We want to sell a bare frame for a five-inch FPV quadcopter, for clubs and newer pilots who are moving up to freestyle and fit their own electronics. Expect 800 a year. They crash a lot and buy spares, so price matters: lower middle of the market, not premium. A broken arm has to be changed at the field with one hex key, with the flight boards left in place, and one spare should fit any corner.

Motors sit 218 mm apart on the diagonal and swing 127 mm propellers. They are 22xx size, 28 mm across, with four M3 holes on a 16 mm circle, and each pulls up to 15 N. Ready to fly it weighs 800 g, including a 260 g battery strapped on top and a 160 g action camera on the usual two fingers with a 5 mm screw. The bare frame should stay under 180 g and go in our 240 x 200 x 65 mm box. It lands on concrete, so no metal should touch flat ground.

It must take flight boards on 30.5 or 20 mm M3 patterns, and a video transmitter on 30.5 mm M3, or 25.5 or 20 mm M2. The flight camera is 19 mm wide and high with M2 side screws, reaches 10 mm behind them, and tilts from 0 to 45 degrees. There's also a receiver of up to 19 x 12 x 4 mm, its two antennas in 3 to 3.2 mm straws, and a video antenna with a 4.2 to 4.5 mm stem. The packs have XT60 plugs. I want the mating plug fixed to the frame, so that you can connect a pack one-handed; allow 50 N for pushing and pulling.

---

## What full throttle and a crash ask for

Four motors at 15 N lift 60 N. On 800 g that is 60 / (0.8 x 10), about 7.5 times gravity. The battery then presses on its seat with 2.6 x 7.5 = 19.5 N and the action camera with 1.6 x 7.5 = 12 N. Each arm carries 15 N upward at its motor. A crash has no upper limit, so the arms are made to be replaced.

## Getting a body between the propellers

A square layout puts the motors 218 / √2 = 154 mm apart both ways, which leaves 27 mm between the left and right discs. The camera and its two 3 mm supports take 25 mm, and the nose posts measure 31 mm over their outsides. A square doesn't fit.

I bring the motors to 136 mm fore and aft, where the discs still clear each other by 9 mm. The diagonal then gives 170.4 mm across and 43.4 mm between the discs. At blade height the piece nearest to them is the flange of the action camera mount, 4 mm clear on each side.

## Arms that come out one at a time

Arms and floor in one plate would be light and have no joints, but one broken arm would scrap the plate and mean stripping the whole craft. I use four separate 5 mm arms between a 2.5 mm lower and a 3 mm upper plate.

Each root has a closed hole for the arm screw and an open fork round one of the screws that carry the flight boards. Take out the first, slacken the second by a turn, and the arm slides out along its length. A centre key of the same 5 mm sheet squares the roots, with 0.05 mm of play. The arms are flat and chamfered on both faces, so two lie turned over and one shape serves all corners.

The arm narrows to about 10 mm and widens again towards the root. The highest stress is some 62 mm from the motor, where it is 12.6 mm wide: 15 x 62 / (12.6 x 5² / 6) = 18 MPa.

## Phenolic laminate or carbon

Carbon fibre laminate is several times stronger and stiffer. It also costs much more, conducts, and screens the antennas. Fabric phenolic laminate routs easily, insulates, and bears 18 MPa comfortably. But a 100 N knock at a motor puts 100 x 62 / (12.6 x 5² / 6) = 118 MPa in the arm, around where phenolic breaks, and freestyle is hard flying. So the arms are carbon, cut lengthwise along the sheet's fibres, though each spare costs more.

The key and both floors are carbon too: phenolic floors would break before such an arm, and a key from a thicker sheet would leave the arms unclamped. The deck and the clamp plate stay phenolic for the price. The antennas stand out behind the carbon.

At 800 frames a year, routing from sheet needs no tooling. It asks for inside corners that a 1.5 mm cutter can reach, so the plate windows have corners of 0.9 mm radius or more.

## Two floors and one level deck

The lower plate runs forward to the nose, the upper one back to the tail. Six 22 mm posts stand on the upper plate and two 30 mm posts on the lower one. The difference is the 5 mm arm layer plus the 3 mm plate, so stock lengths carry a level deck. The board screws rise 17.5 mm above the floor and clear the deck by 4.5 mm.

The 2.5 mm deck spans 51.4 mm between the middle posts. Treated as a simple beam, 19.5 N at midspan gives 250 N mm on a net width of 20.6 mm, about 12 MPa. A 2 mm rubber pad grips the pack and keeps it off the 1.65 mm screw heads.

## Soft pieces that hold by their own grip

Skids, chin bumper, camera cheeks, action camera mount, receiver tray, antenna mount and plug holder are TPU. Most are 0.1 mm tight on each gripping face, so they need few screws and cushion knocks.

These pieces hold by a tenth of a millimetre and get hit, and a solid moulding would hold size better and have no layers to peel. But there are eleven per frame, 8,800 a year, and the eight moulds would make them too dear. So they are printed solid from TPU filament. Most outer walls have 1 degree of draft, which does a print no harm; gripping faces have none.

The chin bumper's rim is stretched round the nose of the lower plate, and glue holds it there, because the low heads of the nose screws give it no grip. Its bores leave those screws within reach.

The skids put the arms 6 mm above the ground and the lower plate 3.5 mm above it. The cheeks hold the flight camera's screws 14.2 mm above the lower plate. At 45 degrees its rear corner reaches (10 + 9.5) x 0.707 = 13.8 mm down, which leaves 0.4 mm. The action camera mount has three prongs with 3.2 mm gaps and a pressed-in M5 nut. Its flange is clamped under a 2 mm plate by four of the deck's screws.

## Plug, wires and antennas

A flanged XT60 panel plug, bought, snaps into a soft holder on the tail posts. It faces up and leans back 8 degrees, within reach of a strapped pack. Its leads leave through the holder's open front. Motor wires run along the arms. Arms and floors conduct, so the frame's instructions have the pilot sleeve these wires and lay insulating tape on the floor under every board, to keep solder joints off the carbon. The receiver sits in a tray under the deck, and the transmitter on the tail floor just ahead of the antenna mount.

Posts, nuts and screws are bought. The screws need a thread-locking patch, which the parts list doesn't call for yet. Six broaching nuts give the upper plate its threads.

## Putting it together

Press the nuts into the upper plate, stack the lower plate, key and upper plate, and fit the key and board screws slack. Press a skid on each arm, slide the arms in to the key and tighten those screws. Hold each post's screw up from below and run the post onto it. Glue on the bumper, and add the antenna mount, tray and cheeks. Snap the plug into its holder, slide the deck's tail into that, and lower both onto the posts. The camera mount, clamp plate and pad come last.

## Check against the brief

- Motor diagonal, 218 mm: met.
- Box: met, at about 211 x 179 x 56 mm in 240 x 200 x 65 mm.
- Mass under 180 g: estimated at 160 to 170 g. The carbon arms, key and floors are some 50 cm³ at about 0.2 g/cm³ more than phenolic, which is 10 g of it; to be weighed.
- Motors, flight boards, transmitter, receiver and antennas: met by their hole patterns, a pocket of 20 x 12.8 x 4.2 mm and bores of 2.8 and 4 mm, which grip. Long receiver straws pass under the edge of the rear propeller discs, so they must not bend upward; to keep them clear even then, the bores must point further back.
- Flight camera, 0 to 45 degrees: met at rest, with 0.4 mm left at 45. Whether it touches the floor when the soft cheeks shake is to be tested; if it does, their slots must sit higher.
- Thrust of 15 N: met for strength in the arm, at 18 MPa where even phenolic breaks only around 118; the clamped roots are to be tested. All four motors at once overload the plug, which is still open (see the end).
- Arm change: met with a 2 mm key, provided that the motor's screws take it too. The motor is unscrewed first, with its wires left soldered; then one screw comes out, one is slackened, and the arm slides away.
- One spare for any corner: met for the arm. The skid comes in two hands.
- Battery: met, with about 12 MPa in the deck, a tenth of what breaks phenolic.
- Action camera: the interface is met; shake in the soft mount is to be tested.
- Plug at 50 N, and connecting one-handed: to be tested. I expect it to move up to 2 mm. The holder has holes for two M2.5 x 6 screws into the plug's flange, to be fitted once the leads are soldered; the screws aren't in the model yet.
- No metal on flat ground: met at rest. The nose screws have low 1.65 mm heads, which sit 3.5 - 1.65 = 1.85 mm up, in open bores in the bumper; 3 mm heads would be only 0.5 mm up. A hard landing bends the arms and may still bring them down; to be tested. The ten other heads under the lower plate are no higher, so the landing test must cover all twelve; if any touches, the skids must be taller.
- Price: not costed. With moulds the soft fittings would take an estimated 35 dollars a frame. That alone is near the shop price of a lower-middle frame, so they are printed. The prints must still be costed together with the carbon sheet, and their grip, glue and layers tested in crashes.

The weak spots are known. A phenolic arm with its motor would ring near 70 Hz, low enough to trouble the flight controller. Carbon at some four times the stiffness brings that to about 70 x √4 = 140 Hz. Give in the clamped roots lowers it again, so flight tests come before release.

A crash can also slip an arm by about a degree within its screw clearances. Two motor screws at each corner bear on the skid's soft web, so they are only snugged and rely on thread lock. The plug is rated at 30 A continuous and 60 A peak. All four motors at 15 N would draw some 100 A from a six-cell pack, and an overloaded plug can melt beside it. So the frame's instructions have the pilot cap the motor output in the flight controller until full throttle draws at most 60 A, and use that only in bursts, which costs thrust. The brief's 15 N at every motor is then out of reach, so the seller must still choose between this cap and a larger plug on frame and packs.

design.py (build123d, millimetres) builds the pieces and their assembly, and ends with product, the parts list, where each made piece names the folder of its shop programs. Its other words: bodies: what moves as one, the first standing still; joins: how the copies of a body hold; joints: a tree, each at 0 in the pose drawn; after: joints that move first; holds_by: the pair that keeps a setting, or hand, or load; lifted: off the floor for this move; order: each copy with the way it comes from, and how far; show: about six seconds of the product at work; comes_out: pulls right out; carries: the load of its use; yearly: how many are made in a year; spec: the ratings, loads, sizes and flows of such a product.

FILE: design.py
"""Five-inch freestyle FPV frame, 218 mm between motors. The nose is at -y; the skids stand on z = 0."""
import math

from build123d import *


# Materials and numbers
YEARLY = 800
CARBON = "carbon fibre laminate"
PHENOLIC = "phenolic laminate"
SOFT = "TPU"
PAD_RUBBER = "rubber EPDM"

# Layers, from the floor up
SKID_FLOOR = 6
ARM_T = 5
PLATE_T = 2.5
UPPER_T = 3
CLAMP_T = 2
FLANGE_T = 2
PAD_T = 2
LONG_POST = 30
SHORT_POST = LONG_POST - ARM_T - UPPER_T
Z_ARM = SKID_FLOOR
Z_LOWER = Z_ARM - PLATE_T
Z_UPPER = Z_ARM + ARM_T
Z_BAY = Z_UPPER + UPPER_T
Z_DECK = Z_ARM + LONG_POST
Z_TOP = Z_DECK + PLATE_T
Z_CLAMP = Z_TOP + FLANGE_T

# Threads and holes
M3, M3_PITCH = 3, 0.5
M3_HOLE = 3.2  # ISO 273, fine
M3_SOFT_HOLE = 3.4
M2_HOLE = 2.2
HEAD_POCKET = 6.4
NUT_HOLE = 4.2
NUT_SEAT_D, NUT_SEAT_DEPTH = 5.8, 1  # leaves 2 of laminate round a shank of 1.5

# Routed edges
CORNER_R = 1.2
WINDOW_R = 0.9
PLATE_CHAMFER = 0.5
ARM_CHAMFER = 0.3
CLAMP_CHAMFER = 0.3

# Soft fittings
DRAFT = 1  # degrees; seats that grip have none
SQUEEZE = 0.1  # by which a soft face is drawn into what it grips
LEAD_IN = 0.5

# Screw places; each stands on both sides of the centre line
MOTOR_X, MOTOR_Y = 85.2, 68
MID_POST_X, MID_POST_Y = 14.6, 25.7
NOSE_POST_X, NOSE_POST_Y = 13, -69.3
TAIL_POST_X, TAIL_POST_Y = 13.2, 77
KEY_SCREW_X = 12.7
STACK = 30.5  # flight stack pattern, 30.5 x 30.5 M3
MINI_STACK = 20  # flight stack pattern, 20 x 20 M3
VIDEO_Y = 52.8
VIDEO_SMALL, VIDEO_SMALL_HOLE = 25.5, 2.1  # video transmitter pattern, 25.5 x 25.5 M2
VIDEO_SLOT_Y, VIDEO_SLOT_L, VIDEO_SLOT_W = 9.8, 8.4, 2.3
ACCESSORY_HOLE = (10.7, -35.5)

# Arm: x runs out along it from the motor axis. Corners are (x, y) or (x, y, radius).
ARM_ANGLE = 34.7
MOTOR_CIRCLE = 16  # 22xx and 23xx motors: four M3 on a 16 mm circle
LOBE, NECK, PRONG_GAP, EYE = 9.8, 7.6, 1.5, 3.7  # half widths
ROOT_PLAY = 0.05  # to the key and to the centre line; each root is pushed home on the key, which squares it, and then clamped
ARM_PAD = [
    (-13.5, -5.7, 6), (-9, -LOBE), (-5.2, -LOBE), (-3.2, -NECK), (2, -NECK), (3.8, -LOBE), (8, -LOBE),
    (9.8, -5.9), (16.6, -5.1), (20.6, -PRONG_GAP, 0.5), (5, -PRONG_GAP), (1.6, -EYE, 2), (-2.6, -EYE, 2), (-6.2, 0, 1.5),
    (-2.6, EYE, 2), (1.6, EYE, 2), (5, PRONG_GAP), (15.2, PRONG_GAP, 0.5), (10.2, 5.6), (9.6, 8), (8, LOBE), (3.2, LOBE),
    (1.7, NECK), (-3.2, NECK), (-5.4, LOBE), (-9, LOBE), (-13.5, 5.9, 6),
]
ROOT_EDGE = 9.6
ARM_END_EDGE = [(-47, 3.1, 250), (-77, 7.2, 4), (-80.5, ROOT_EDGE, 2)]
ARM_SIDE_EDGE = [(-48, -4.2, 275)]
WAIST = 17.7
ARM_ARMPIT = (WAIST, 7.1, 5)

# Centre key, a quarter of it
KEY_TONGUE = 4
KEY_HALF = 13.3
KEY_CORNER_R = 3.3
BELLY_WINDOW = (12, 19.4)

# Floor plates: the +x half, from tail to nose
WING = [(25.5, 25.6, 2), (25.5, 14.3, 2), (18, 6.2, 7)]
WAISTED = WING + [(x, -y, r) for x, y, r in reversed(WING)]
UPPER_HALF = [
    (0, 73.2, 8), (7.5, 74.8), (10.5, 80.6, 2), (14.6, 80.6, 2), (16.8, 78.4, 2), (16.8, 74.6), (15.4, 72.6), (18.3, 70.4), (18.3, 66.8),
    (14.8, 63.6, 3), (14.8, 42.6, 3), (18.3, 39.4), (18.3, 36), (16.6, 34.4), (17, 31, 2), *WAISTED, (17, -30.6, 3), (0, -25.8, 32),
]
UPPER_CENTRE_WINDOW = [(2.1, 66.8), (3.6, 56.6), (0, 53.4)]
UPPER_KITE_WINDOW = [(0, 22.8), (3.6, 19.4), (2, 15)]  # its far half
UPPER_SIDE_WINDOW = [(8.7, 53.6), (8.7, 49.4), (3.1, 45.4), (3.1, 51)]
LOWER_HALF = [
    (0, 25.8, 32), (17, 30.6, 3),  # rear edge
    *WAISTED, (17.2, -31, 2), (17.2, -37.3), (14.5, -39.6), (14.5, -61, 3), (17, -64.5, 2), (16.8, -70.6, 2), (11.3, -74.4), (6.5, -70, 8),
]
LOWER_WINDOW = [(0, -49.6), (9.4, -41.6), (9.4, -52.5), (3, -62)]  # middle and front of it

# Deck, clamp plate and pad: the +x half, from tail to nose
NOSE_EDGE = [(14.7, -30.2), (14.7, -60), (17.2, -62.5), (17.2, -70.2), (11.2, -74), (6, -67.5)]
DECK_END = 80.8
DECK_HALF = [
    (6.3, 72.2), (8.9, 75.4), (9.4, 79.2), (11.4, DECK_END), (15, DECK_END), (17.2, 78.8), (17.2, 71.6), (13.5, 68.5), (13.5, 55.4), (14.5, 53.4),
    (14.5, 33), (18.1, 29.2), (18.1, 23.2), (15.4, 20.6), (15.4, -20), (17.6, -22.2), (17.6, -27.6), *NOSE_EDGE,
]
DECK_TAIL_WINDOW = [(0, 65.9), (2.7, 63.3), (3.7, 57.8), (0, 55.5)]
DECK_FRONT_WINDOW = [(2.8, -7.4, 2), (5.6, -10, 2), (5.6, -26, 2), (2.8, -28.8, 2)]
DECK_SLOT = [(2.4, 50.7), (5.4, 53.9), (8.1, 34.2), (4.7, 30.7), (2.4, 33)]
CHEVRONS = [[(9.2, 26.8), (9.2, 20.4), (2, 12.6), (2, 18.7)], [(9.9, 12), (9.9, 0.8), (4.8, -5.8), (4.8, 5.2)]]
CLAMP_HALF = [(4.6, -28.7), (8, -26.2), (8, -22.8), (10.8, -19.5), (14.6, -19.5), (17.6, -22.2), (17.6, -27.6), *NOSE_EDGE]
CLAMP_WINDOW = [(3.5, -34), (6, -38.4), (10.6, -38.4), (10.6, -56.8), (6, -56.8), (3.5, -61.2)]
CLAMP_HEXAGONS = [(8.1, -32.5), (8.9, -62.2)]
HEXAGON_FLATS = 5.5
PAD_HALF = [(0, 27.2), (8.1, 34.5), (5.8, 60), (10.9, 57), (14.2, 28.5, 0), (15.4, 23.5, 0), (15.4, -4), (8.7, -11), (4.7, -7.3)]
PAD_SCREW_ROOM = 7

# Posts: round standoffs of stock lengths, knurled and tapped M3 at each end
POST_D = 5
POST_CHAMFER = 0.3
POST_THREAD = 8
KNURL_L, KNURL_TEETH, KNURL_DEPTH = 5, 20, 0.15  # a diamond knurl, drawn straight
RUN_OUT_W, RUN_OUT_DEPTH = 0.6, 0.2
SLEEVE_BORE = POST_D - 2 * SQUEEZE

# Screws, M3
STACK_SCREW, KEY_SCREW = 28, 12
ARM_SCREW, CLAMP_SCREW, SHORT_SCREW = 16, 12, 8
BUTTON_D, BUTTON_H, BUTTON_SOCKET = 5.7, 1.65, 2
CAP_D, CAP_H, CAP_SOCKET = 5.5, 3, 2.5

# Broaching nut for laminates, sized as KF2-M3
PRESS_NUT_D, PRESS_NUT_H, PRESS_NUT_SHANK = 5.56, 1.5, 1.5
PRESS_NUT_KNURL = NUT_HOLE + 0.08  # the teeth measure 4.68 and cut their own seat; drawn plain

# Skid, in the arm's coordinates
SKID_WALL_H = 3.6
SKID_CORNER_R, SKID_EDGE_R = 1.2, 0.9
SKID_OUTLINE = [
    (0, -8.8), (2.8, -12.1, 3), (9.2, -12.1), (11.4, -8), (18, -7.2), (24.2, -1.2), (22.8, PRONG_GAP - 0.1), (5.2, PRONG_GAP - 0.1, 2),
    (-1.6, 9.4), (-4.6, 12.5, 3), (-10.4, 12.5, 3), (-14.8, 8.2), (-9.4, 1.2, 3), (-4, -1.6, 3),
]
SKID_PRONG_WALL = [(2.8, -NECK - 1), (0, -11), (0, -14), (26, -14), (26, 3), (5.3, 3), (5.3, -NECK - 1)]
SKID_LOBE_WALL = [(-16, 6), (-4, 6), (-3, 11), (-3, 14), (-16, 14)]
SKID_WEB = 2  # under two motor screws, M3 x 10; with M3 x 8 in the bare holes all four go 3 into the motor
SHAFT_ROOM, SHAFT_ROOM_DEPTH = 6.4, 3.5

# Chin bumper
BUMPER_HALF = [(9, -65.5, 4), (14, -61.8), (17.2, -61.8), (19.2, -65, 2), (19.2, -72, 2), (11, -77.2, 2), (5.8, -72.7, 7)]  # rear edge
BUMPER_SOLE, BUMPER_RIM_H, BUMPER_RIM_END, BUMPER_EDGE_R = 3.2, 1.8, -63, 0.8
BUMPER_BORE = BUTTON_D + 0.4  # clears the low heads of the nose screws, which bear on the plate

# Camera cheek: (y, z) above the lower plate
CAMERA_W = 19  # micro FPV camera, 19 mm, M2 screws
CHEEK_T = 3
CHEEK_FRONT = -66.7
CHEEK_FOOT_TAB, CHEEK_TOP_TAB = (-65.4, -59.4), (-66, -62.4)
TAB_SLOT_W, TAB_H = 2, 2.2
CHEEK_BACK = [(-58, -SQUEEZE, 0), (-55.2, 7.4, 1), (-51.6, 7.4, 1), (-47.4, 13.4, 3), (-47.4, 16.4, 3), (-50, 19.4, 1), (-61.4, 19.4, 1), (-61.4, LONG_POST + SQUEEZE, 0)]
CHEEK_SLOT_AT, CHEEK_SLOT_L, CHEEK_SLOT_W = (-58.6, 14.2), 10.6, 2  # from 0 to 45 degrees, a camera that reaches 10 behind its screws clears the floor

# Action camera mount: GoPro three-prong interface, M5 bore
MOUNT_Y = -47.6
FLANGE_RIM = 0.5
PIVOT_H = 8
PIVOT_HOLE = 5.3
PRONG_T, PRONG_SPACE, OUTER_PRONG_T = 3, 3.2, 3.5  # at the pivot
PRONG_DRAFT, PRONG_ROOT_R = 0.5, 0.5
MIDDLE_PRONG = [(12.2, 0, 0), (12.1, 3.8, 1), (2.8, 15.2, 3)]
OUTER_PRONG = [(7.6, 0, 0), (6.9, 10.2, 2), (3.5, 13.6, 2)]
NUT_PRONG_T, NUT_DEPTH = 4.7, 3.5  # the far prong holds the nut for the camera's thumb screw
M5, M5_PITCH, NUT_FLATS, NUT_H = 5, 0.8, 8, 4  # DIN 934 M5

# Flanged XT60 panel plug; z = 0 is its mouth
PLUG_Y, PLUG_Z, PLUG_TILT = 85.8, 48.7, 8
SHROUD_L, SHROUD_W, SHROUD_BEVEL, SHROUD_WALL = 15.8, 8.1, 2.6, 0.6
SHROUD_DEPTH, PLUG_BODY_H = 6.5, 10.8
PLUG_RIB_W, PLUG_RIB_H = 1.2, 0.8
PLUG_FLANGE_L, PLUG_FLANGE_W, PLUG_FLANGE_T, PLUG_FLANGE_R = 25.6, 8.6, 4.2, 1.5
PLUG_SCREWS, PLUG_SCREW_HOLE = 20.5, 2.6  # for two M2.5 x 6 screws through the holder, once the leads are soldered
PLUG_THREAD, PLUG_THREAD_PITCH = 2.5, 0.45  # M2.5, through the plug's flange
PIN_D, PIN_PITCH, PIN_SET_BACK, PIN_SLIT = 3.5, 7.2, 0.7, 0.5
CUP_D, CUP_BORE, CUP_L = 4.2, 3.4, 3.5

# Plug holder; its origin lies between the tail posts, under the deck
COLLAR_L, COLLAR_W, COLLAR_H = 26.6, 15.2, 11
COLLAR_FOOT_W = 14
COLLAR_R, COLLAR_EDGE_R = 1.4, 0.6
COLLAR_TOP = 2.2
SILL = 2  # under each end of the plug's flange
EAR_D, EAR_T = 8.6, CAP_H
HEAD_WAY = 5.8
HOLDER_SLEEVE_D, HOLDER_SLEEVE_H = 8.2, 9.5
HOLDER_SKIRT = [(0, 3), (12, 3), (12, 0), (7, -4.4), (5.4, -HOLDER_SLEEVE_H), (0, -HOLDER_SLEEVE_H)]  # (y, z)
LEAD_WAY_W, LEAD_WAY_TOP = 17, 10.6

# Antenna mount; its origin lies between the tail posts, on the floor
ANTENNA_SLEEVE_D, ANTENNA_SLEEVE_H = 8.6, 8.6
BRIDGE_W, BRIDGE_FROM, BRIDGE_TO, BRIDGE_R = 27, 2.5, 9, 2
MAST_FOOT, MAST_ANGLE, MAST_L = (0, 6.8, 4.3), 45, 13
MAST_W, MAST_T, MAST_R, MAST_EDGE_R = 26, 7.6, 3.5, 1.5
MAST_BORE, MAST_EYE_Y = 4, 11.4  # grips a video antenna's stem of 4.2 to 4.5
MAST_WALL, HOLLOW_X, HOLLOW_W, HOLLOW_FROM = 2.6, 6.5, 4.6, 6.5  # cored out from below
TUBE_KNEE, TUBE_ROOT_SPLAY, TUBE_ROOT_L, TUBE_SPLAY, TUBE_L = (16.2, 12.2), 22, 9.5, 54, 8.4
TUBE_D, TUBE_EDGE_R = 8, 1.6
TUBE_BORE, BORE_SPLAY = 2.8, 45  # grips a receiver antenna's straw of 3 to 3.2

# Receiver tray: for a nano receiver, up to 19 x 12 x 4
TRAY_SLEEVE_D, TRAY_H = 9.6, 5.2
TRAY_W, TRAY_FROM, TRAY_TO, TRAY_R = 22.4, -1.2, 14, 1.7  # from the posts, rearward
TRAY_WALL, TRAY_FLOOR = 1.2, 1
WIRE_NOTCH, COAX_NOTCH, COAX_NOTCH_L = 6, 7, 3  # towards the stack, and towards the tail

UP = (Align.CENTER, Align.CENTER, Align.MIN)
DOWN = (Align.CENTER, Align.CENTER, Align.MAX)


def pair(x, y):
    return [(-x, y), (x, y)]


def square(side, y=0):
    return pair(side / 2, y - side / 2) + pair(side / 2, y + side / 2)


def from_above(places, z):
    return [Location((x, y, z)) for x, y in places]


def from_below(places, z):
    return [Location((x, y, z), (180, 0, 0)) for x, y in places]


def flipped(corners):
    return [(-x, *rest) for x, *rest in reversed(corners)]


def whole(half):
    """The corners of an outline that is the same on both sides of x = 0."""
    return half + flipped([corner for corner in half if corner[0]])


def profile(corners, radius=CORNER_R):
    """A flat shape with rounded corners; a corner's third number is a radius of its own."""
    points = [corner[:2] for corner in corners]
    if sum(a[0] * b[1] - b[0] * a[1] for a, b in zip(points, points[1:] + points[:1])) < 0:
        points.reverse()
    radii = {corner[:2]: (*corner, radius)[2] for corner in corners}
    with BuildSketch() as shape:
        Polygon(*points, align=None)
        for r in sorted(set(radii.values()) - {0}):
            vertices = shape.vertices()
            fillet([vertices.sort_by_distance(point)[0] for point in points if radii[point] == r], r)
    return shape.sketch


def on_arm(x, y, *radius):
    """A place in the frame's plan, in the coordinates of the arm of that quarter."""
    place = Vector(x - MOTOR_X, y - MOTOR_Y).rotate(Axis.Z, -ARM_ANGLE)
    return (place.X, place.Y, *radius)


MID_POSTS = pair(MID_POST_X, -MID_POST_Y) + pair(MID_POST_X, MID_POST_Y)
NOSE_POSTS = pair(NOSE_POST_X, NOSE_POST_Y)
TAIL_POSTS = pair(TAIL_POST_X, TAIL_POST_Y)
CLAMP_SCREWS = NOSE_POSTS + MID_POSTS[:2]
KEY_SCREWS = pair(KEY_SCREW_X, 0)
MOTOR_SCREWS = square(MOTOR_CIRCLE / math.sqrt(2))
SKID_SCREWS = [(x, y) for x, y in MOTOR_SCREWS if x * y < 0]
CHEEK_X = (CAMERA_W + CHEEK_T) / 2
PLUG_PLANE = Plane((0, PLUG_Y - TAIL_POST_Y, PLUG_Z - Z_DECK), x_dir=(1, 0, 0)).rotated((-PLUG_TILT, 0, 0))
MAST_PLANE = Plane(MAST_FOOT, x_dir=(1, 0, 0)).rotated((MAST_ANGLE - 90, 0, 0))
NUT_PLANE = Plane((PRONG_T / 2 + PRONG_SPACE + NUT_PRONG_T - NUT_DEPTH, MOUNT_Y, FLANGE_T + PIVOT_H), x_dir=(0, 1, 0), z_dir=(1, 0, 0))


def tube_plane(side, splay):
    """At the knee of that side's antenna tube, looking outward."""
    return Plane((side * TUBE_KNEE[0], TUBE_KNEE[1], ANTENNA_SLEEVE_H / 2), x_dir=(0, 0, 1), z_dir=Vector(0, 1).rotate(Axis.Z, -side * splay))


def bore_plane(side):
    """At the tip of that tube, looking out along its bore."""
    return Plane(tube_plane(side, TUBE_SPLAY).offset(TUBE_L).origin, x_dir=(0, 0, 1), z_dir=tube_plane(side, BORE_SPLAY).z_dir)


def arm_profile():
    face = KEY_HALF + ROOT_PLAY
    sin, cos = math.sin(math.radians(ARM_ANGLE)), math.cos(math.radians(ARM_ANGLE))
    stack_u, stack_v = on_arm(STACK / 2, STACK / 2)
    jaw = M3_HOLE / 2
    rise = jaw / cos
    root = [  # a fork round the stack screw, which butts on the key and on the arm across the frame
        ((ROOT_PLAY + ROOT_EDGE * sin - MOTOR_X) / cos, ROOT_EDGE),
        on_arm(ROOT_PLAY, face),
        on_arm(STACK / 2 - (STACK / 2 + rise - face) * cos / sin, face),
        (stack_u + jaw, stack_v + jaw, jaw - 0.1),
        (stack_u + jaw, stack_v - jaw, jaw - 0.1),
        on_arm(face, STACK / 2 - rise - (STACK / 2 - face) * sin / cos),
        on_arm(face, KEY_TONGUE + ROOT_PLAY),
        on_arm(WAIST, KEY_TONGUE + ROOT_PLAY, 0.5),
        on_arm(*ARM_ARMPIT),
    ]
    return profile(ARM_PAD + ARM_END_EDGE + root + ARM_SIDE_EDGE)


def tab_section(tab, grow=0):
    with BuildSketch() as section:
        SlotOverall(tab[1] - tab[0] + 2 * grow, TAB_SLOT_W + 2 * grow)
    return section.sketch


def tab_slots(tab):
    with BuildSketch() as slots:  # for the cheeks' tabs
        with Locations(pair(CHEEK_X, sum(tab) / 2)):
            add(tab_section(tab), rotation=90)
    return slots.sketch


def make_arm():
    with BuildPart() as arm:
        extrude(arm_profile(), ARM_T)
        chamfer(arm.edges().filter_by(Plane.XY), ARM_CHAMFER)
        with Locations(MOTOR_SCREWS):
            Hole(M3_HOLE / 2)
        with Locations(on_arm(MID_POST_X, MID_POST_Y)):
            Hole(M3_HOLE / 2)  # for the arm screw
    return arm.part


def make_centre_key():
    quarter = [(KEY_HALF, KEY_HALF, KEY_CORNER_R), (KEY_HALF, KEY_TONGUE, CORNER_R), (WAIST, KEY_TONGUE, 0.5)]
    with BuildPart() as key:
        extrude(profile(whole(quarter + [(x, -y, r) for x, y, r in reversed(quarter)])), ARM_T)
        with BuildSketch():
            RectangleRounded(*BELLY_WINDOW, CORNER_R)
        extrude(amount=ARM_T, mode=Mode.SUBTRACT)
        with Locations(KEY_SCREWS + square(MINI_STACK)):
            Hole(M3_HOLE / 2)
    return key.part


def make_lower_plate():
    with BuildPart() as plate:
        extrude(profile(whole(LOWER_HALF)), PLATE_T)
        chamfer(plate.edges().group_by(Axis.Z)[-1], PLATE_CHAMFER)
        with BuildSketch():
            RectangleRounded(*BELLY_WINDOW, CORNER_R)
            add(profile(whole(LOWER_WINDOW), WINDOW_R))
            add(tab_slots(CHEEK_FOOT_TAB))
        extrude(amount=PLATE_T, mode=Mode.SUBTRACT)
        with Locations(MID_POSTS + KEY_SCREWS + square(STACK) + NOSE_POSTS + square(MINI_STACK)):
            Hole(M3_HOLE / 2)
        with Locations(pair(*ACCESSORY_HOLE)):
            Hole(M2_HOLE / 2)
    return plate.part


def make_upper_plate():
    with BuildPart() as plate:
        extrude(profile(whole(UPPER_HALF)), UPPER_T)
        chamfer(plate.edges().group_by(Axis.Z)[-1], PLATE_CHAMFER)
        with BuildSketch():
            add(profile(UPPER_SIDE_WINDOW, WINDOW_R))
            mirror(about=Plane.YZ)
            for half in (UPPER_CENTRE_WINDOW, UPPER_KITE_WINDOW):
                add(profile(whole(half), WINDOW_R))
            RectangleRounded(*BELLY_WINDOW, CORNER_R)
            with Locations(pair(MINI_STACK / 2, VIDEO_Y - VIDEO_SLOT_Y) + pair(MINI_STACK / 2, VIDEO_Y + VIDEO_SLOT_Y)):
                SlotOverall(VIDEO_SLOT_L, VIDEO_SLOT_W, rotation=90)
        extrude(amount=UPPER_T, mode=Mode.SUBTRACT)
        with Locations(MID_POSTS + TAIL_POSTS + square(MINI_STACK) + square(STACK, VIDEO_Y)):
            Hole(M3_HOLE / 2)
        with Locations(square(VIDEO_SMALL, VIDEO_Y)):
            Hole(VIDEO_SMALL_HOLE / 2)
        with Locations(KEY_SCREWS):
            Hole(NUT_HOLE / 2)
        with Locations(from_above(square(STACK), UPPER_T)):  # sunk nuts, since the plate is too thin to tap
            CounterBoreHole(NUT_HOLE / 2, NUT_SEAT_D / 2, NUT_SEAT_DEPTH)
    return plate.part


def make_deck():
    with BuildPart() as deck:
        extrude(profile(whole(DECK_HALF)), PLATE_T)
        chamfer(deck.edges().group_by(Axis.Z)[-1], PLATE_CHAMFER)
        with BuildSketch():
            for window in (DECK_SLOT, *CHEVRONS):
                add(profile(window, WINDOW_R))
            mirror(about=Plane.YZ)
            for half in (DECK_TAIL_WINDOW, DECK_FRONT_WINDOW):
                add(profile(whole(half), WINDOW_R))
            add(tab_slots(CHEEK_TOP_TAB))
        extrude(amount=PLATE_T, mode=Mode.SUBTRACT)
        with Locations(NOSE_POSTS + MID_POSTS + TAIL_POSTS):
            Hole(M3_HOLE / 2)
    return deck.part


def make_clamp_plate():
    with BuildPart() as plate:
        extrude(profile(whole(CLAMP_HALF)), CLAMP_T)
        chamfer(plate.edges().group_by(Axis.Z)[-1], CLAMP_CHAMFER)
        with BuildSketch() as windows:
            with Locations([place for hexagon in CLAMP_HEXAGONS for place in pair(*hexagon)]):
                RegularPolygon(HEXAGON_FLATS / 2, 6, major_radius=False)
            fillet(windows.vertices(), WINDOW_R)  # the cutter's corners
            add(profile(whole(CLAMP_WINDOW), WINDOW_R))
        extrude(amount=CLAMP_T, mode=Mode.SUBTRACT)
        with Locations(CLAMP_SCREWS):
            Hole(M3_HOLE / 2)
    return plate.part


def make_battery_pad():
    with BuildPart() as pad:
        with BuildSketch():
            add(profile(whole(PAD_HALF), WINDOW_R))
            for window in CHEVRONS:
                add(profile(window, WINDOW_R), mode=Mode.SUBTRACT)
                add(profile(flipped(window), WINDOW_R), mode=Mode.SUBTRACT)
            with Locations(MID_POSTS[2:]):
                Circle(PAD_SCREW_ROOM / 2, mode=Mode.SUBTRACT)
        extrude(amount=PAD_T)
    return pad.part


def make_post(length):
    ends = [Plane.XY.offset(length), -Plane.XY]
    with BuildPart() as post:
        Cylinder(POST_D / 2, length, align=UP)
        chamfer(post.edges().filter_by(GeomType.CIRCLE), POST_CHAMFER)
        with BuildSketch(Plane.XZ), Locations([(POST_D / 2, z) for z in (KNURL_L, length - KNURL_L)]):
            Rectangle(2 * RUN_OUT_DEPTH, RUN_OUT_W)
        revolve(mode=Mode.SUBTRACT)
        with BuildSketch(*ends), PolarLocations(POST_D / 2, KNURL_TEETH):
            RegularPolygon(KNURL_DEPTH, 4)
        extrude(amount=-KNURL_L, mode=Mode.SUBTRACT)
        with Locations(ends):
            Hole(M3 / 2, POST_THREAD)
    return post.part


def make_skid():
    """A sole across the motor pad. Its walls are stretched over the long prong and the lobe opposite; two motor screws then hold it."""
    seat = Plane.XY.offset(SKID_FLOOR)
    with BuildPart() as skid:
        with BuildSketch(seat) as outline:
            add(profile(SKID_OUTLINE, SKID_CORNER_R))
        extrude(amount=SKID_WALL_H, taper=DRAFT)
        extrude(outline.sketch, -SKID_FLOOR, taper=DRAFT)
        fillet(skid.faces().filter_by(Plane.XY).edges(), SKID_EDGE_R)
        with BuildSketch(seat):
            Circle(4 * MOTOR_CIRCLE)
            for wall in (SKID_PRONG_WALL, SKID_LOBE_WALL):
                add(profile(wall, 0), mode=Mode.SUBTRACT)
            add(offset(arm_profile(), -SQUEEZE, mode=Mode.PRIVATE))
        extrude(amount=SKID_WALL_H, mode=Mode.SUBTRACT)
        with BuildSketch(seat):
            Circle(SHAFT_ROOM / 2)
        extrude(amount=-SHAFT_ROOM_DEPTH, taper=DRAFT, mode=Mode.SUBTRACT)
        with BuildSketch(), Locations(SKID_SCREWS):
            Circle(HEAD_POCKET / 2)
        extrude(amount=SKID_FLOOR - SKID_WEB, taper=DRAFT, mode=Mode.SUBTRACT)
        with Locations(SKID_SCREWS):
            Hole(M3_SOFT_HOLE / 2)
    return skid.part


def make_mirrored_skid():
    with BuildPart() as skid:
        add(make_skid())
        mirror(about=Plane.XZ, mode=Mode.REPLACE)
    return skid.part


def make_chin_bumper():
    """Glued under the lower plate, whose underside is z = 0, with its rim stretched round the nose."""
    with BuildPart() as bumper:
        with BuildSketch() as outline:
            add(profile(whole(BUMPER_HALF)))
        extrude(amount=BUMPER_RIM_H, taper=DRAFT)
        extrude(outline.sketch, -BUMPER_SOLE, taper=DRAFT)
        fillet(bumper.faces().filter_by(Plane.XY).edges(), BUMPER_EDGE_R)
        with BuildSketch():
            add(profile(whole(LOWER_HALF)))
            offset(amount=-SQUEEZE)
        extrude(amount=BUMPER_RIM_H, mode=Mode.SUBTRACT)
        with Locations((0, BUMPER_RIM_END)):
            Box(4 * NOSE_POST_X, POST_D, BUMPER_RIM_H, align=(Align.CENTER, Align.MIN, Align.MIN), mode=Mode.SUBTRACT)
        with Locations(NOSE_POSTS):
            Hole(BUMPER_BORE / 2, BUMPER_SOLE)
    return bumper.part


def make_camera_cheek():
    """Drawn flat: x runs along the frame, y up from the lower plate. It is taller than the posts, so the deck screws clamp it; its tabs are tight in their slots."""
    with BuildPart() as cheek:
        with BuildSketch():
            add(profile([(CHEEK_FRONT, LONG_POST + SQUEEZE, 0), (CHEEK_FRONT, -SQUEEZE, 0), *CHEEK_BACK]))
            with Locations(CHEEK_SLOT_AT):
                SlotOverall(CHEEK_SLOT_L, CHEEK_SLOT_W, mode=Mode.SUBTRACT)
        extrude(amount=CHEEK_T / 2, both=True, taper=DRAFT)
        for tab, y, way in ((CHEEK_FOOT_TAB, 0, -1), (CHEEK_TOP_TAB, LONG_POST, 1)):
            with BuildSketch(Plane((sum(tab) / 2, y, 0), x_dir=(1, 0, 0), z_dir=(0, way, 0))):
                add(tab_section(tab, SQUEEZE))
            extrude(amount=TAB_H)
            chamfer((cheek.faces().filter_by(Plane.XZ).sort_by(Axis((0, 0, 0), (0, way, 0)))[-1]).edges(), LEAD_IN)
    return cheek.part


def make_camera_mount():
    inner = PRONG_T / 2 + PRONG_SPACE
    side = Plane((0, MOUNT_Y, FLANGE_T), x_dir=(0, 1, 0), z_dir=(1, 0, 0))
    prongs = ((OUTER_PRONG, -inner - OUTER_PRONG_T, OUTER_PRONG_T), (MIDDLE_PRONG, -PRONG_T / 2, PRONG_T), (OUTER_PRONG, inner, NUT_PRONG_T))
    with BuildPart() as mount:
        with BuildSketch():
            add(profile(whole(CLAMP_HALF)))
            offset(amount=FLANGE_RIM)
        extrude(amount=FLANGE_T)
        for half, x, thickness in prongs:
            with BuildSketch(side.offset(x)):
                add(profile(whole(half)))
            extrude(amount=thickness)
        draft(mount.faces().filter_by(Axis.X).filter_by_position(Axis.Z, FLANGE_T, 2 * PIVOT_H), Plane.XY.offset(FLANGE_T + PIVOT_H), PRONG_DRAFT)
        flange_top = mount.faces().filter_by(Plane.XY).filter_by_position(Axis.Z, FLANGE_T, FLANGE_T)[0]
        fillet(flange_top.inner_wires().edges(), PRONG_ROOT_R)
        with Locations(CLAMP_SCREWS):
            Hole(M3_SOFT_HOLE / 2)
        with Locations(side * Pos(0, PIVOT_H)):
            Hole(PIVOT_HOLE / 2)
        with BuildSketch(NUT_PLANE):
            RegularPolygon(NUT_FLATS / 2 - SQUEEZE, 6, major_radius=False)
        extrude(amount=NUT_PRONG_T, mode=Mode.SUBTRACT)
    return mount.part


def make_receiver_tray():
    """The deck is its lid. The receiver's wires leave by the front notch, its antenna lead by the rear one."""
    rim, middle = Plane.XY.offset(TRAY_H), (TRAY_FROM + TRAY_TO) / 2
    with BuildPart() as tray:
        with BuildSketch(rim):
            with Locations((0, middle)):
                RectangleRounded(TRAY_W, TRAY_TO - TRAY_FROM, TRAY_R)
        extrude(amount=-TRAY_H, taper=DRAFT)
        with BuildSketch(rim), Locations(pair(MID_POST_X, 0)):
            Circle(TRAY_SLEEVE_D / 2)
        extrude(amount=-TRAY_H, taper=DRAFT)
        with BuildSketch(rim), Locations((0, middle)):
            RectangleRounded(TRAY_W - 2 * TRAY_WALL, TRAY_TO - TRAY_FROM - 2 * TRAY_WALL, TRAY_R - TRAY_WALL)
        extrude(amount=TRAY_FLOOR - TRAY_H, taper=DRAFT, mode=Mode.SUBTRACT)
        with BuildSketch(rim), Locations((0, TRAY_FROM)):
            Rectangle(WIRE_NOTCH, 4 * TRAY_WALL)
        extrude(amount=TRAY_FLOOR - TRAY_H, taper=DRAFT, mode=Mode.SUBTRACT)
        with BuildSketch(rim), Locations((0, TRAY_TO)):
            RectangleRounded(COAX_NOTCH, 2 * COAX_NOTCH_L, TRAY_WALL)
        extrude(amount=-TRAY_H, taper=DRAFT, mode=Mode.SUBTRACT)
        with Locations(from_below(pair(MID_POST_X, 0), 0)):
            CounterSinkHole(SLEEVE_BORE / 2, SLEEVE_BORE / 2 + LEAD_IN, counter_sink_angle=90)
    return tray.part


def mast_groove(side):
    """The mast's bore is two grooves that meet in an eye: the outer one (1) is open above, the inner one (-1) below."""
    with BuildPart() as groove:
        with BuildSketch(MAST_PLANE), Locations((0, -side * MAST_T)):
            SlotCenterToCenter(2 * MAST_T, MAST_BORE, rotation=90)
        extrude(amount=MAST_L + 1, both=True)
        split(bisect_by=Plane.XZ.offset(-MAST_EYE_Y), keep=Keep.BOTTOM if side > 0 else Keep.TOP)
    return groove.part


def mast_hollows():
    """A pocket on each side of the mast's bore, which leaves a wall under the mast's upper face and its end."""
    with BuildPart() as hollows:
        with BuildSketch(), Locations(pair(HOLLOW_X, HOLLOW_FROM + MAST_L / 2)):
            RectangleRounded(HOLLOW_W, MAST_L, CORNER_R)
        extrude(amount=MAST_L, taper=DRAFT)
        split(bisect_by=MAST_PLANE.offset(MAST_L - MAST_WALL), keep=Keep.BOTTOM)
        split(bisect_by=Plane(MAST_FOOT, z_dir=MAST_PLANE.y_dir).offset(MAST_WALL - MAST_T / 2), keep=Keep.TOP)
    return hollows.part


def make_antenna_mount():
    """Sleeves on the tail posts, a mast for the video antenna and two cranked tubes for the receiver's."""
    middle = Plane.XY.offset(ANTENNA_SLEEVE_H / 2)
    with BuildPart() as mount:
        with BuildSketch(middle), Locations((0, (BRIDGE_FROM + BRIDGE_TO) / 2)):
            RectangleRounded(BRIDGE_W, BRIDGE_TO - BRIDGE_FROM, BRIDGE_R)
        extrude(amount=ANTENNA_SLEEVE_H / 2, both=True, taper=DRAFT)
        with BuildSketch(middle), Locations(pair(TAIL_POST_X, 0)):
            Circle(ANTENNA_SLEEVE_D / 2)
        extrude(amount=ANTENNA_SLEEVE_H / 2, both=True, taper=DRAFT)
        with BuildSketch(MAST_PLANE):
            RectangleRounded(MAST_W, MAST_T, MAST_R)
        extrude(amount=MAST_L)
        fillet(mount.faces().sort_by(Axis(MAST_PLANE.origin, MAST_PLANE.z_dir))[-1].edges(), MAST_EDGE_R)
        for side in (-1, 1):
            root, tube = tube_plane(side, TUBE_ROOT_SPLAY), tube_plane(side, TUBE_SPLAY)
            with BuildLine() as path:
                FilletPolyline(root.offset(-TUBE_ROOT_L).origin, tube.origin, tube.offset(TUBE_L).origin, radius=TUBE_D)
            with BuildSketch(tube.offset(TUBE_L)):
                Circle(TUBE_D / 2)
            sweep(path=path.line)
            fillet(mount.faces().sort_by_distance(tube.offset(TUBE_L + 1).origin)[0].edges(), TUBE_EDGE_R)
            with Locations(bore_plane(side)):
                Hole(TUBE_BORE / 2)
            add(mast_groove(side), mode=Mode.SUBTRACT)
        add(mast_hollows(), mode=Mode.SUBTRACT)
        with Locations(from_below(pair(TAIL_POST_X, 0), 0)):
            CounterSinkHole(SLEEVE_BORE / 2, SLEEVE_BORE / 2 + LEAD_IN, counter_sink_angle=90)
    return mount.part


def shroud_profile(grow=0):
    """The XT60 section: square at the plus pole, bevelled at the minus pole."""
    x, y = SHROUD_L / 2 + grow, SHROUD_W / 2 + grow
    bevel = SHROUD_BEVEL + grow * (2 - math.sqrt(2))
    return profile([(-x, -y), (x - bevel, -y), (x, bevel - y), (x, y - bevel), (x - bevel, y), (-x, y)], 0.4)


def deck_slot():
    """The room in the plug holder for the deck's tail."""
    with BuildPart() as slot:
        with Locations((0, DECK_END - TAIL_POST_Y)):
            Box(2 * COLLAR_L, EAR_D, PLATE_T, align=(Align.CENTER, Align.MAX, Align.MIN))
    return slot.part


def flange_pocket():
    """The room in the plug holder for the plug's flange, from one side window to the other."""
    with BuildPart() as pocket:
        with Locations(PLUG_PLANE.offset(-COLLAR_TOP - SQUEEZE)):
            Box(2 * COLLAR_L, PLUG_FLANGE_W - 2 * SQUEEZE, PLUG_FLANGE_T - SQUEEZE, align=DOWN)
    return pocket.part


def make_plug_holder():
    """Sleeves on the tail posts below the deck, and ears round the screw heads above it.
    The plug is pushed up from below until the ends of its flange snap into the side windows, where they stand on the sills."""
    sill = PLUG_PLANE.offset(-COLLAR_TOP - PLUG_FLANGE_T)
    front, back = (sill.from_local_coords((0, y)) for y in (-PLUG_FLANGE_W / 2, PLUG_FLANGE_W / 2))
    with BuildPart() as holder:
        with BuildSketch(PLUG_PLANE):
            RectangleRounded(COLLAR_L, COLLAR_W, COLLAR_R)
        with BuildSketch(PLUG_PLANE.offset(-COLLAR_H)), Locations((0, (COLLAR_FOOT_W - COLLAR_W) / 2)):
            RectangleRounded(COLLAR_L, COLLAR_FOOT_W, COLLAR_R)
        loft(ruled=True)
        fillet(holder.faces().sort_by(Axis.Z)[-1].edges(), COLLAR_EDGE_R)
        with BuildSketch(Plane.YZ):
            add(profile(HOLDER_SKIRT, 0))
        extrude(amount=COLLAR_L / 2, both=True)
        with BuildSketch(Plane.XY.offset(LEAD_WAY_TOP)):  # open at the front, for the battery leads
            Rectangle(LEAD_WAY_W, COLLAR_W)
        extrude(amount=-SHORT_POST, taper=-DRAFT, mode=Mode.SUBTRACT)
        with BuildSketch(Plane.XY.offset(front.Z)), Locations((0, (front.Y + back.Y) / 2)):  # the plug's way in
            Rectangle(PLUG_FLANGE_L - 2 * SILL, back.Y - front.Y)
        extrude(amount=-SHORT_POST, taper=-DRAFT / 2, mode=Mode.SUBTRACT)
        with BuildSketch(), Locations(pair(TAIL_POST_X, 0)):
            Circle(HOLDER_SLEEVE_D / 2)
        extrude(amount=-HOLDER_SLEEVE_H, taper=DRAFT)
        with BuildPart(mode=Mode.PRIVATE) as ear:
            Cylinder(EAR_D / 2, EAR_T, align=UP)
            fillet(ear.edges().group_by(Axis.Z)[-1], COLLAR_EDGE_R)
        with Locations(from_above(pair(TAIL_POST_X, 0), PLATE_T)):
            add(ear.part)
        add(deck_slot(), mode=Mode.SUBTRACT)
        add(flange_pocket(), mode=Mode.SUBTRACT)
        with BuildSketch(PLUG_PLANE):
            Rectangle(SHROUD_L, SHROUD_W)
            with Locations(pair(PLUG_SCREWS / 2, 0)):
                Circle(PLUG_SCREW_HOLE / 2)
        extrude(amount=-COLLAR_TOP - SQUEEZE, mode=Mode.SUBTRACT)
        with Locations(from_below(pair(TAIL_POST_X, 0), -HOLDER_SLEEVE_H)):
            CounterSinkHole(SLEEVE_BORE / 2, SLEEVE_BORE / 2 + LEAD_IN, HOLDER_SLEEVE_H, 90)
        with Locations(from_above(pair(TAIL_POST_X, 0), PLATE_T)):
            Cylinder(CAP_D / 2, EAR_T, align=UP, mode=Mode.SUBTRACT)
        with BuildSketch(Plane.XY.offset(PLATE_T + EAR_T)), Locations(pair(TAIL_POST_X, 0)):  # the way for the screw heads past the collar
            Circle(HEAD_WAY / 2)
        extrude(amount=COLLAR_H, taper=-DRAFT, mode=Mode.SUBTRACT)
    return holder.part


def make_plug_housing():
    with BuildPart() as housing:
        extrude(shroud_profile(), -PLUG_BODY_H)
        with BuildSketch(Plane.XY.offset(-COLLAR_TOP)):
            RectangleRounded(PLUG_FLANGE_L, PLUG_FLANGE_W, PLUG_FLANGE_R)
        extrude(amount=-PLUG_FLANGE_T)
        with BuildSketch():
            add(shroud_profile(-SHROUD_WALL))
            with Locations((0, SHROUD_WALL - SHROUD_W / 2)):
                Rectangle(PLUG_RIB_W, 2 * PLUG_RIB_H, mode=Mode.SUBTRACT)
        extrude(amount=-SHROUD_DEPTH, mode=Mode.SUBTRACT)
        with Locations(pair(PLUG_SCREWS / 2, 0)):
            Hole(PLUG_THREAD / 2)
        with Locations(pair(PIN_PITCH / 2, 0)):
            Hole(PIN_D / 2)
    return housing.part


def make_plug_pin():
    with BuildPart() as pin:
        with Locations((0, 0, -PLUG_BODY_H)):
            Cylinder(PIN_D / 2, PLUG_BODY_H - PIN_SET_BACK, align=UP)
            fillet(pin.edges().group_by(Axis.Z)[-1], 0.7)
            Cylinder(CUP_D / 2, CUP_L, align=DOWN)
        with Locations((0, 0, -PLUG_BODY_H - CUP_L)):
            Cylinder(CUP_BORE / 2, CUP_L - 0.5, align=UP, mode=Mode.SUBTRACT)
        with BuildSketch():
            Circle(PIN_D / 4)
            Rectangle(2 * PIN_D, PIN_SLIT)
            Rectangle(PIN_SLIT, 2 * PIN_D)
        extrude(amount=1 - SHROUD_DEPTH, mode=Mode.SUBTRACT)
    return pin.part


def make_button_screw(length):
    """ISO 7380 M3."""
    with BuildPart() as screw:
        with BuildSketch(Plane.XZ):
            with BuildLine():
                Polyline((1.3, BUTTON_H), (0, BUTTON_H), (0, -length), (1.15, -length), (M3 / 2, 0.35 - length), (M3 / 2, 0), (BUTTON_D / 2, 0), (BUTTON_D / 2, 0.3))
                RadiusArc((BUTTON_D / 2, 0.3), (1.3, BUTTON_H), -3)
            make_face()
        revolve()
        with BuildSketch(Plane.XY.offset(BUTTON_H)):
            RegularPolygon(BUTTON_SOCKET / 2, 6, major_radius=False)
        extrude(amount=-1.2, mode=Mode.SUBTRACT)
    return screw.part


def make_cap_screw(length):
    """ISO 4762 M3."""
    with BuildPart() as screw:
        Cylinder(CAP_D / 2, CAP_H, align=UP)
        chamfer(screw.edges().group_by(Axis.Z)[-1], 0.3)
        Cylinder(M3 / 2, length, align=DOWN)
        chamfer(screw.edges().group_by(Axis.Z)[0], 0.35)
        with BuildSketch(Plane.XY.offset(CAP_H)):
            RegularPolygon(CAP_SOCKET / 2, 6, major_radius=False)
        extrude(amount=-1.6, mode=Mode.SUBTRACT)
    return screw.part


def make_camera_nut():
    with BuildPart() as nut:
        with BuildSketch():
            RegularPolygon(NUT_FLATS / 2, 6, major_radius=False)
        extrude(amount=NUT_H)
        with BuildPart(mode=Mode.INTERSECT) as blank:
            Cylinder(0.6 * NUT_FLATS, NUT_H, align=UP)
            chamfer(blank.edges().filter_by(GeomType.CIRCLE), 0.7)
        Hole(M5 / 2)
    return nut.part


def make_press_nut():
    with BuildPart() as nut:
        Cylinder(PRESS_NUT_D / 2, PRESS_NUT_H, align=UP)
        chamfer(nut.edges().group_by(Axis.Z)[-1], 0.2)
        Cylinder(PRESS_NUT_KNURL / 2, PRESS_NUT_SHANK, align=DOWN)
        Hole(M3 / 2)
    return nut.part


def motor_seat(sx, sy, z):
    """On the motor axis of that quarter, with x out along the arm."""
    return Location((sx * MOTOR_X, sy * MOTOR_Y, z), (0, 0, sy * (90 - sx * (90 - ARM_ANGLE))))

UPRIGHT, TURNED_OVER = [(-1, -1), (1, 1)], [(1, -1), (-1, 1)]
PLUG_PLACE = Location((0, PLUG_Y, PLUG_Z), (-PLUG_TILT, 0, 0))

if __name__ == "__main__":
    arm, skid, mirrored_skid, cheek = make_arm(), make_skid(), make_mirrored_skid(), make_camera_cheek()
    short_post, long_post, press_nut, plug_pin = make_post(SHORT_POST), make_post(LONG_POST), make_press_nut(), make_plug_pin()
    button = {length: make_button_screw(length) for length in {STACK_SCREW, ARM_SCREW, KEY_SCREW, CLAMP_SCREW, SHORT_SCREW}}
    cap_screw = make_cap_screw(SHORT_SCREW)
    assembly = Compound(children=[
        Location((0, 0, Z_LOWER)) * make_lower_plate(),  # Lower plate
        Location((0, 0, Z_ARM)) * make_centre_key(),  # Centre key
        *[motor_seat(*quarter, Z_ARM) * arm for quarter in UPRIGHT],  # Arm
        *[motor_seat(*quarter, Z_UPPER) * Rot(180, 0, 0) * arm for quarter in TURNED_OVER],  # Arm
        *[motor_seat(*quarter, 0) * skid for quarter in UPRIGHT],  # Skid
        *[motor_seat(*quarter, 0) * mirrored_skid for quarter in TURNED_OVER],  # Mirrored skid
        Location((0, 0, Z_UPPER)) * make_upper_plate(),  # Upper plate
        *[place * press_nut for place in from_above(KEY_SCREWS, Z_BAY) + from_above(square(STACK), Z_BAY - NUT_SEAT_DEPTH)],  # Press nut
        *[place * short_post for place in from_above(MID_POSTS + TAIL_POSTS, Z_BAY)],  # Short post
        *[place * long_post for place in from_above(NOSE_POSTS, Z_ARM)],  # Long post
        Location((0, 0, Z_LOWER)) * make_chin_bumper(),  # Chin bumper
        *[Plane.YZ.offset(x).location * Pos(0, Z_ARM) * cheek for x in (-CHEEK_X, CHEEK_X)],  # Camera cheek
        Location((0, MID_POST_Y, Z_DECK - TRAY_H)) * make_receiver_tray(),  # Receiver tray
        Location((0, TAIL_POST_Y, Z_BAY)) * make_antenna_mount(),  # Antenna mount
        Location((0, 0, Z_DECK)) * make_deck(),  # Deck
        Location((0, TAIL_POST_Y, Z_DECK)) * make_plug_holder(),  # Plug holder
        PLUG_PLACE * make_plug_housing(),  # Plug housing
        *[PLUG_PLACE * Pos(place) * plug_pin for place in pair(PIN_PITCH / 2, 0)],  # Plug pin
        Location((0, 0, Z_TOP)) * make_battery_pad(),  # Battery pad
        Location((0, 0, Z_TOP)) * make_camera_mount(),  # Camera mount
        Location((0, 0, Z_TOP)) * NUT_PLANE.location * make_camera_nut(),  # Camera nut
        Location((0, 0, Z_CLAMP)) * make_clamp_plate(),  # Clamp plate
        *[place * button[KEY_SCREW] for place in from_below(KEY_SCREWS, Z_LOWER)],  # Key screw
        *[place * button[STACK_SCREW] for place in from_below(square(STACK), Z_LOWER)],  # Stack screw
        *[place * button[ARM_SCREW] for place in from_below(MID_POSTS, Z_LOWER)],  # Arm screw
        *[place * button[SHORT_SCREW] for place in from_below(NOSE_POSTS, Z_LOWER)],  # Nose screw
        *[place * button[SHORT_SCREW] for place in from_below(TAIL_POSTS, Z_UPPER)],  # Floor screw
        *[place * button[SHORT_SCREW] for place in from_above(MID_POSTS[2:], Z_TOP)],  # Deck screw
        *[place * button[CLAMP_SCREW] for place in from_above(CLAMP_SCREWS, Z_CLAMP + CLAMP_T)],  # Clamp screw
        *[place * cap_screw for place in from_above(TAIL_POSTS, Z_TOP)],  # Tail screw
    ])


def made(folder, material, finish, **more):
    return {"folder": folder, "material": material, "finish": finish, **more}


def thread(start, end, d=M3, pitch=M3_PITCH, at=(0, 0)):
    return {"male": False, "d": d, "pitch": pitch, "from": (*at, start), "to": (*at, end)}


def standoff(length):
    return {"bought": f"aluminium round standoff M3 x {length}, female-female, knurled ends, outside {POST_D}", "material": "aluminium 6061-T6", "finish": BLACK,
            "threads": [thread(0, POST_THREAD), thread(length, length - POST_THREAD)]}


def put(what, way=(0, 0, 1), travel=40):
    return {"put": what, "from": way, "travel": travel}


def outward(sx, sy):
    return [sx * math.cos(math.radians(ARM_ANGLE)), sy * math.sin(math.radians(ARM_ANGLE)), 0]


def copies(name, *numbers):
    return [f"{name}-{n}" for n in numbers]


CARBON_LOOK, WHITE, BLACK = "#242426 plastic", "#f2f1ee plastic", "#161617 anodised"
BELOW = (0, 0, -1)
SKIDS = copies("Skid", 1, 2) + copies("Mirrored skid", 1, 2)
UNDONE, STACK_UNDONE, SLACKENED = 360 * ARM_SCREW / M3_PITCH, 360 * STACK_SCREW / M3_PITCH, 360
ARM_DRAW = 40
MOTOR_THRUST = 15  # newtons, a 2207 motor on six cells
FULL_THROTTLE = 7.5  # times gravity: four motors on 800 g
PLUG_FORCE = 50  # newtons, to push the battery lead in or pull it out
PLUG = "flanged XT60 panel plug with two M2.5 threads, 30 A continuous, 60 A peak"
PRESS_NUTS = copies("Press nut", *range(1, 7))
POSTS = copies("Short post", *range(1, 7)) + copies("Long post", 1, 2)
POST_SCREWS = copies("Arm screw", 1, 2, 3, 4) + copies("Floor screw", 1, 2) + copies("Nose screw", 1, 2)

product = {
    "name": "5-inch FPV quadcopter frame, 218 mm",
    "yearly": YEARLY,
    "pieces": {
        "Lower plate": made("lower_plate", CARBON, CARBON_LOOK),
        "Centre key": made("centre_key", CARBON, CARBON_LOOK),
        "Arm": made("arm", CARBON, CARBON_LOOK),
        "Upper plate": made("upper_plate", CARBON, CARBON_LOOK),
        "Deck": made("deck", PHENOLIC, CARBON_LOOK),
        "Clamp plate": made("clamp_plate", PHENOLIC, CARBON_LOOK),
        "Skid": made("skid", SOFT, WHITE),
        "Mirrored skid": made("mirrored_skid", SOFT, WHITE),
        "Chin bumper": made("chin_bumper", SOFT, WHITE),
        "Camera cheek": made("camera_cheek", SOFT, WHITE),
        "Camera mount": made("camera_mount", SOFT, WHITE),
        "Receiver tray": made("receiver_tray", SOFT, WHITE),
        "Antenna mount": made("antenna_mount", SOFT, WHITE),
        "Plug holder": made("plug_holder", SOFT, WHITE),
        "Battery pad": made("battery_pad", PAD_RUBBER, "black rubber"),
        "Short post": standoff(SHORT_POST),
        "Long post": standoff(LONG_POST),
        "Camera nut": {"bought": "DIN 934 hexagon nut M5", "material": "cold-heading steel C10C", "finish": "zinc steel", "threads": [thread(0, NUT_H, M5, M5_PITCH)]},
        "Plug housing": {"bought": PLUG, "material": "PA6", "finish": "#f5a01a plastic", "grams": 1.9,
                         "threads": [thread(-COLLAR_TOP, -COLLAR_TOP - PLUG_FLANGE_T, PLUG_THREAD, PLUG_THREAD_PITCH, at) for at in pair(PLUG_SCREWS / 2, 0)]},
        "Plug pin": {"bought": PLUG, "material": "brass C360", "finish": "brass", "grams": 0.9},
        "Press nut": {"bought": "knurled broaching nut M3, sized as KF2", "material": "free-cutting steel 11SMnPb30", "finish": "blackened steel",
                      "threads": [thread(PRESS_NUT_H, -PRESS_NUT_SHANK)]},
        **{name: {"bought": f"ISO7380 M3x{length}", "finish": "blackened steel"} for name, length in (
            ("Key screw", KEY_SCREW), ("Stack screw", STACK_SCREW), ("Arm screw", ARM_SCREW),
            ("Nose screw", SHORT_SCREW), ("Floor screw", SHORT_SCREW), ("Deck screw", SHORT_SCREW), ("Clamp screw", CLAMP_SCREW))},
        "Tail screw": {"bought": f"ISO4762 M3x{SHORT_SCREW}", "finish": "blackened steel"},
    },
    "joins": [
        *[[nut, "Upper plate-1", "press"] for nut in PRESS_NUTS],
        *[[skid_copy, f"Arm-{n}", "press"] for n, skid_copy in enumerate(SKIDS, 1)],
        *[["Receiver tray-1", post, "press"] for post in copies("Short post", 3, 4)],
        *[[fitting, post, "press"] for fitting in ("Antenna mount-1", "Plug holder-1") for post in copies("Short post", 5, 6)],
        *[[cheek_copy, plate, "press"] for cheek_copy in copies("Camera cheek", 1, 2) for plate in ("Lower plate-1", "Deck-1")],
        ["Chin bumper-1", "Lower plate-1", "glue"],
        ["Camera nut-1", "Camera mount-1", "press"],
        *[[pin, "Plug housing-1", "press"] for pin in copies("Plug pin", 1, 2)],  # they come fitted
        ["Plug housing-1", "Plug holder-1", "snap"],
        ["Battery pad-1", "Deck-1", "glue"],
    ],
    # The frame is sold bare: it has no drive, and its plug no leads. What a hand moves is an arm, to change it; all four come out as this one does.
    "bodies": {"frame": [], "arm": ["Arm-1", "Skid-1"], "arm screw": ["Arm screw-1"], "stack screw": ["Stack screw-1"]},
    "joints": [
        {"name": "undo arm screw", "type": "screw", "on": "frame", "moves": "arm screw", "at": [*MID_POSTS[0], Z_LOWER], "axis": [0, 0, -1],
         "pitch": M3_PITCH, "range": [0, UNDONE], "comes_out": True, "lifted": True},
        {"name": "undo stack screw", "type": "screw", "on": "frame", "moves": "stack screw", "at": [*square(STACK)[0], Z_LOWER], "axis": [0, 0, -1],
         "pitch": M3_PITCH, "range": [0, STACK_UNDONE], "comes_out": True, "lifted": True},
        {"name": "draw arm", "type": "slide", "on": "frame", "moves": "arm", "at": [-MOTOR_X, -MOTOR_Y, Z_ARM + ARM_T / 2], "axis": outward(*UPRIGHT[0]),
         "range": [0, ARM_DRAW], "comes_out": True, "after": {"undo arm screw": UNDONE, "undo stack screw": SLACKENED},
         "lifted": True, "holds_by": ["Arm screw-1", "Arm-1"]},
    ],
    "order": [
        {"put": ["Lower plate-1"]},
        put(["Centre key-1"]),
        {"group": "tail floor", "steps": [{"put": ["Upper plate-1"]}, put(PRESS_NUTS)]},
        put(["@tail floor"]),
        put(copies("Key screw", 1, 2), BELOW),
        put(copies("Stack screw", 1, 2, 3, 4), BELOW),  # these six stay a turn slack until the arms are in
        *[step for n, (skid_copy, quarter) in enumerate(zip(SKIDS, UPRIGHT + TURNED_OVER), 1) for step in (
            {"group": f"arm {n}", "steps": [{"put": [f"Arm-{n}"]}, put([skid_copy], BELOW)]},
            put([f"@arm {n}"], outward(*quarter), ARM_DRAW))],
        # Each screw is held up through the floor by the driver, and its tip pilots the post
        *[step for screw, post in zip(POST_SCREWS, POSTS) for step in (put([screw], BELOW), put([post]))],
        put(["Chin bumper-1"], BELOW),
        put(["Antenna mount-1", "Receiver tray-1", *copies("Camera cheek", 1, 2)]),
        {"group": "top", "steps": [
            {"put": ["Plug holder-1"]},
            put(["Plug housing-1", *copies("Plug pin", 1, 2)], -PLUG_PLANE.z_dir),
            put(["Deck-1"], [0, -1, 0])]},
        put(["@top"]),
        put(copies("Tail screw", 1, 2) + copies("Deck screw", 1, 2)),
        {"group": "mount", "steps": [{"put": ["Camera mount-1"]}, put(["Camera nut-1"], [1, 0, 0])]},
        put(["@mount"]),
        put(["Clamp plate-1"]),
        put(copies("Clamp screw", 1, 2, 3, 4)),
        put(["Battery pad-1"]),
    ],
    "show": [
        {"move": {"undo arm screw": UNDONE, "undo stack screw": SLACKENED}, "seconds": 1.2},
        {"move": {"draw arm": ARM_DRAW}, "seconds": 1.8},
        {"move": {"draw arm": 0}, "seconds": 1.8},
        {"move": {"undo arm screw": 0, "undo stack screw": 0}, "seconds": 1.2},
    ],
    "carries": [{"on": ["Battery pad-1"], "newtons": 2.6 * FULL_THROTTLE},  # a 260 g pack
                {"on": ["Camera mount-1"], "newtons": 1.6 * FULL_THROTTLE}],  # a 160 g camera
    "spec": {
        "grams": 165,
        "mates": [["Arm-1", f"PCD {MOTOR_CIRCLE}"], ["Upper plate-1", f"holes {STACK}"], ["Upper plate-1", f"holes {MINI_STACK}"]],
        "loads": [
            *[{"on": f"Arm-{n}", "newtons": MOTOR_THRUST, "way": [0, 0, 1], "at": [sx * MOTOR_X, sy * MOTOR_Y, Z_UPPER]}
              for n, (sx, sy) in enumerate(UPRIGHT + TURNED_OVER, 1)],
            *[{"on": "Plug housing-1", "newtons": PLUG_FORCE, "way": PLUG_PLANE.z_dir * way, "at": [0, PLUG_Y, PLUG_Z]} for way in (-1, 1)],
        ],
    },
}
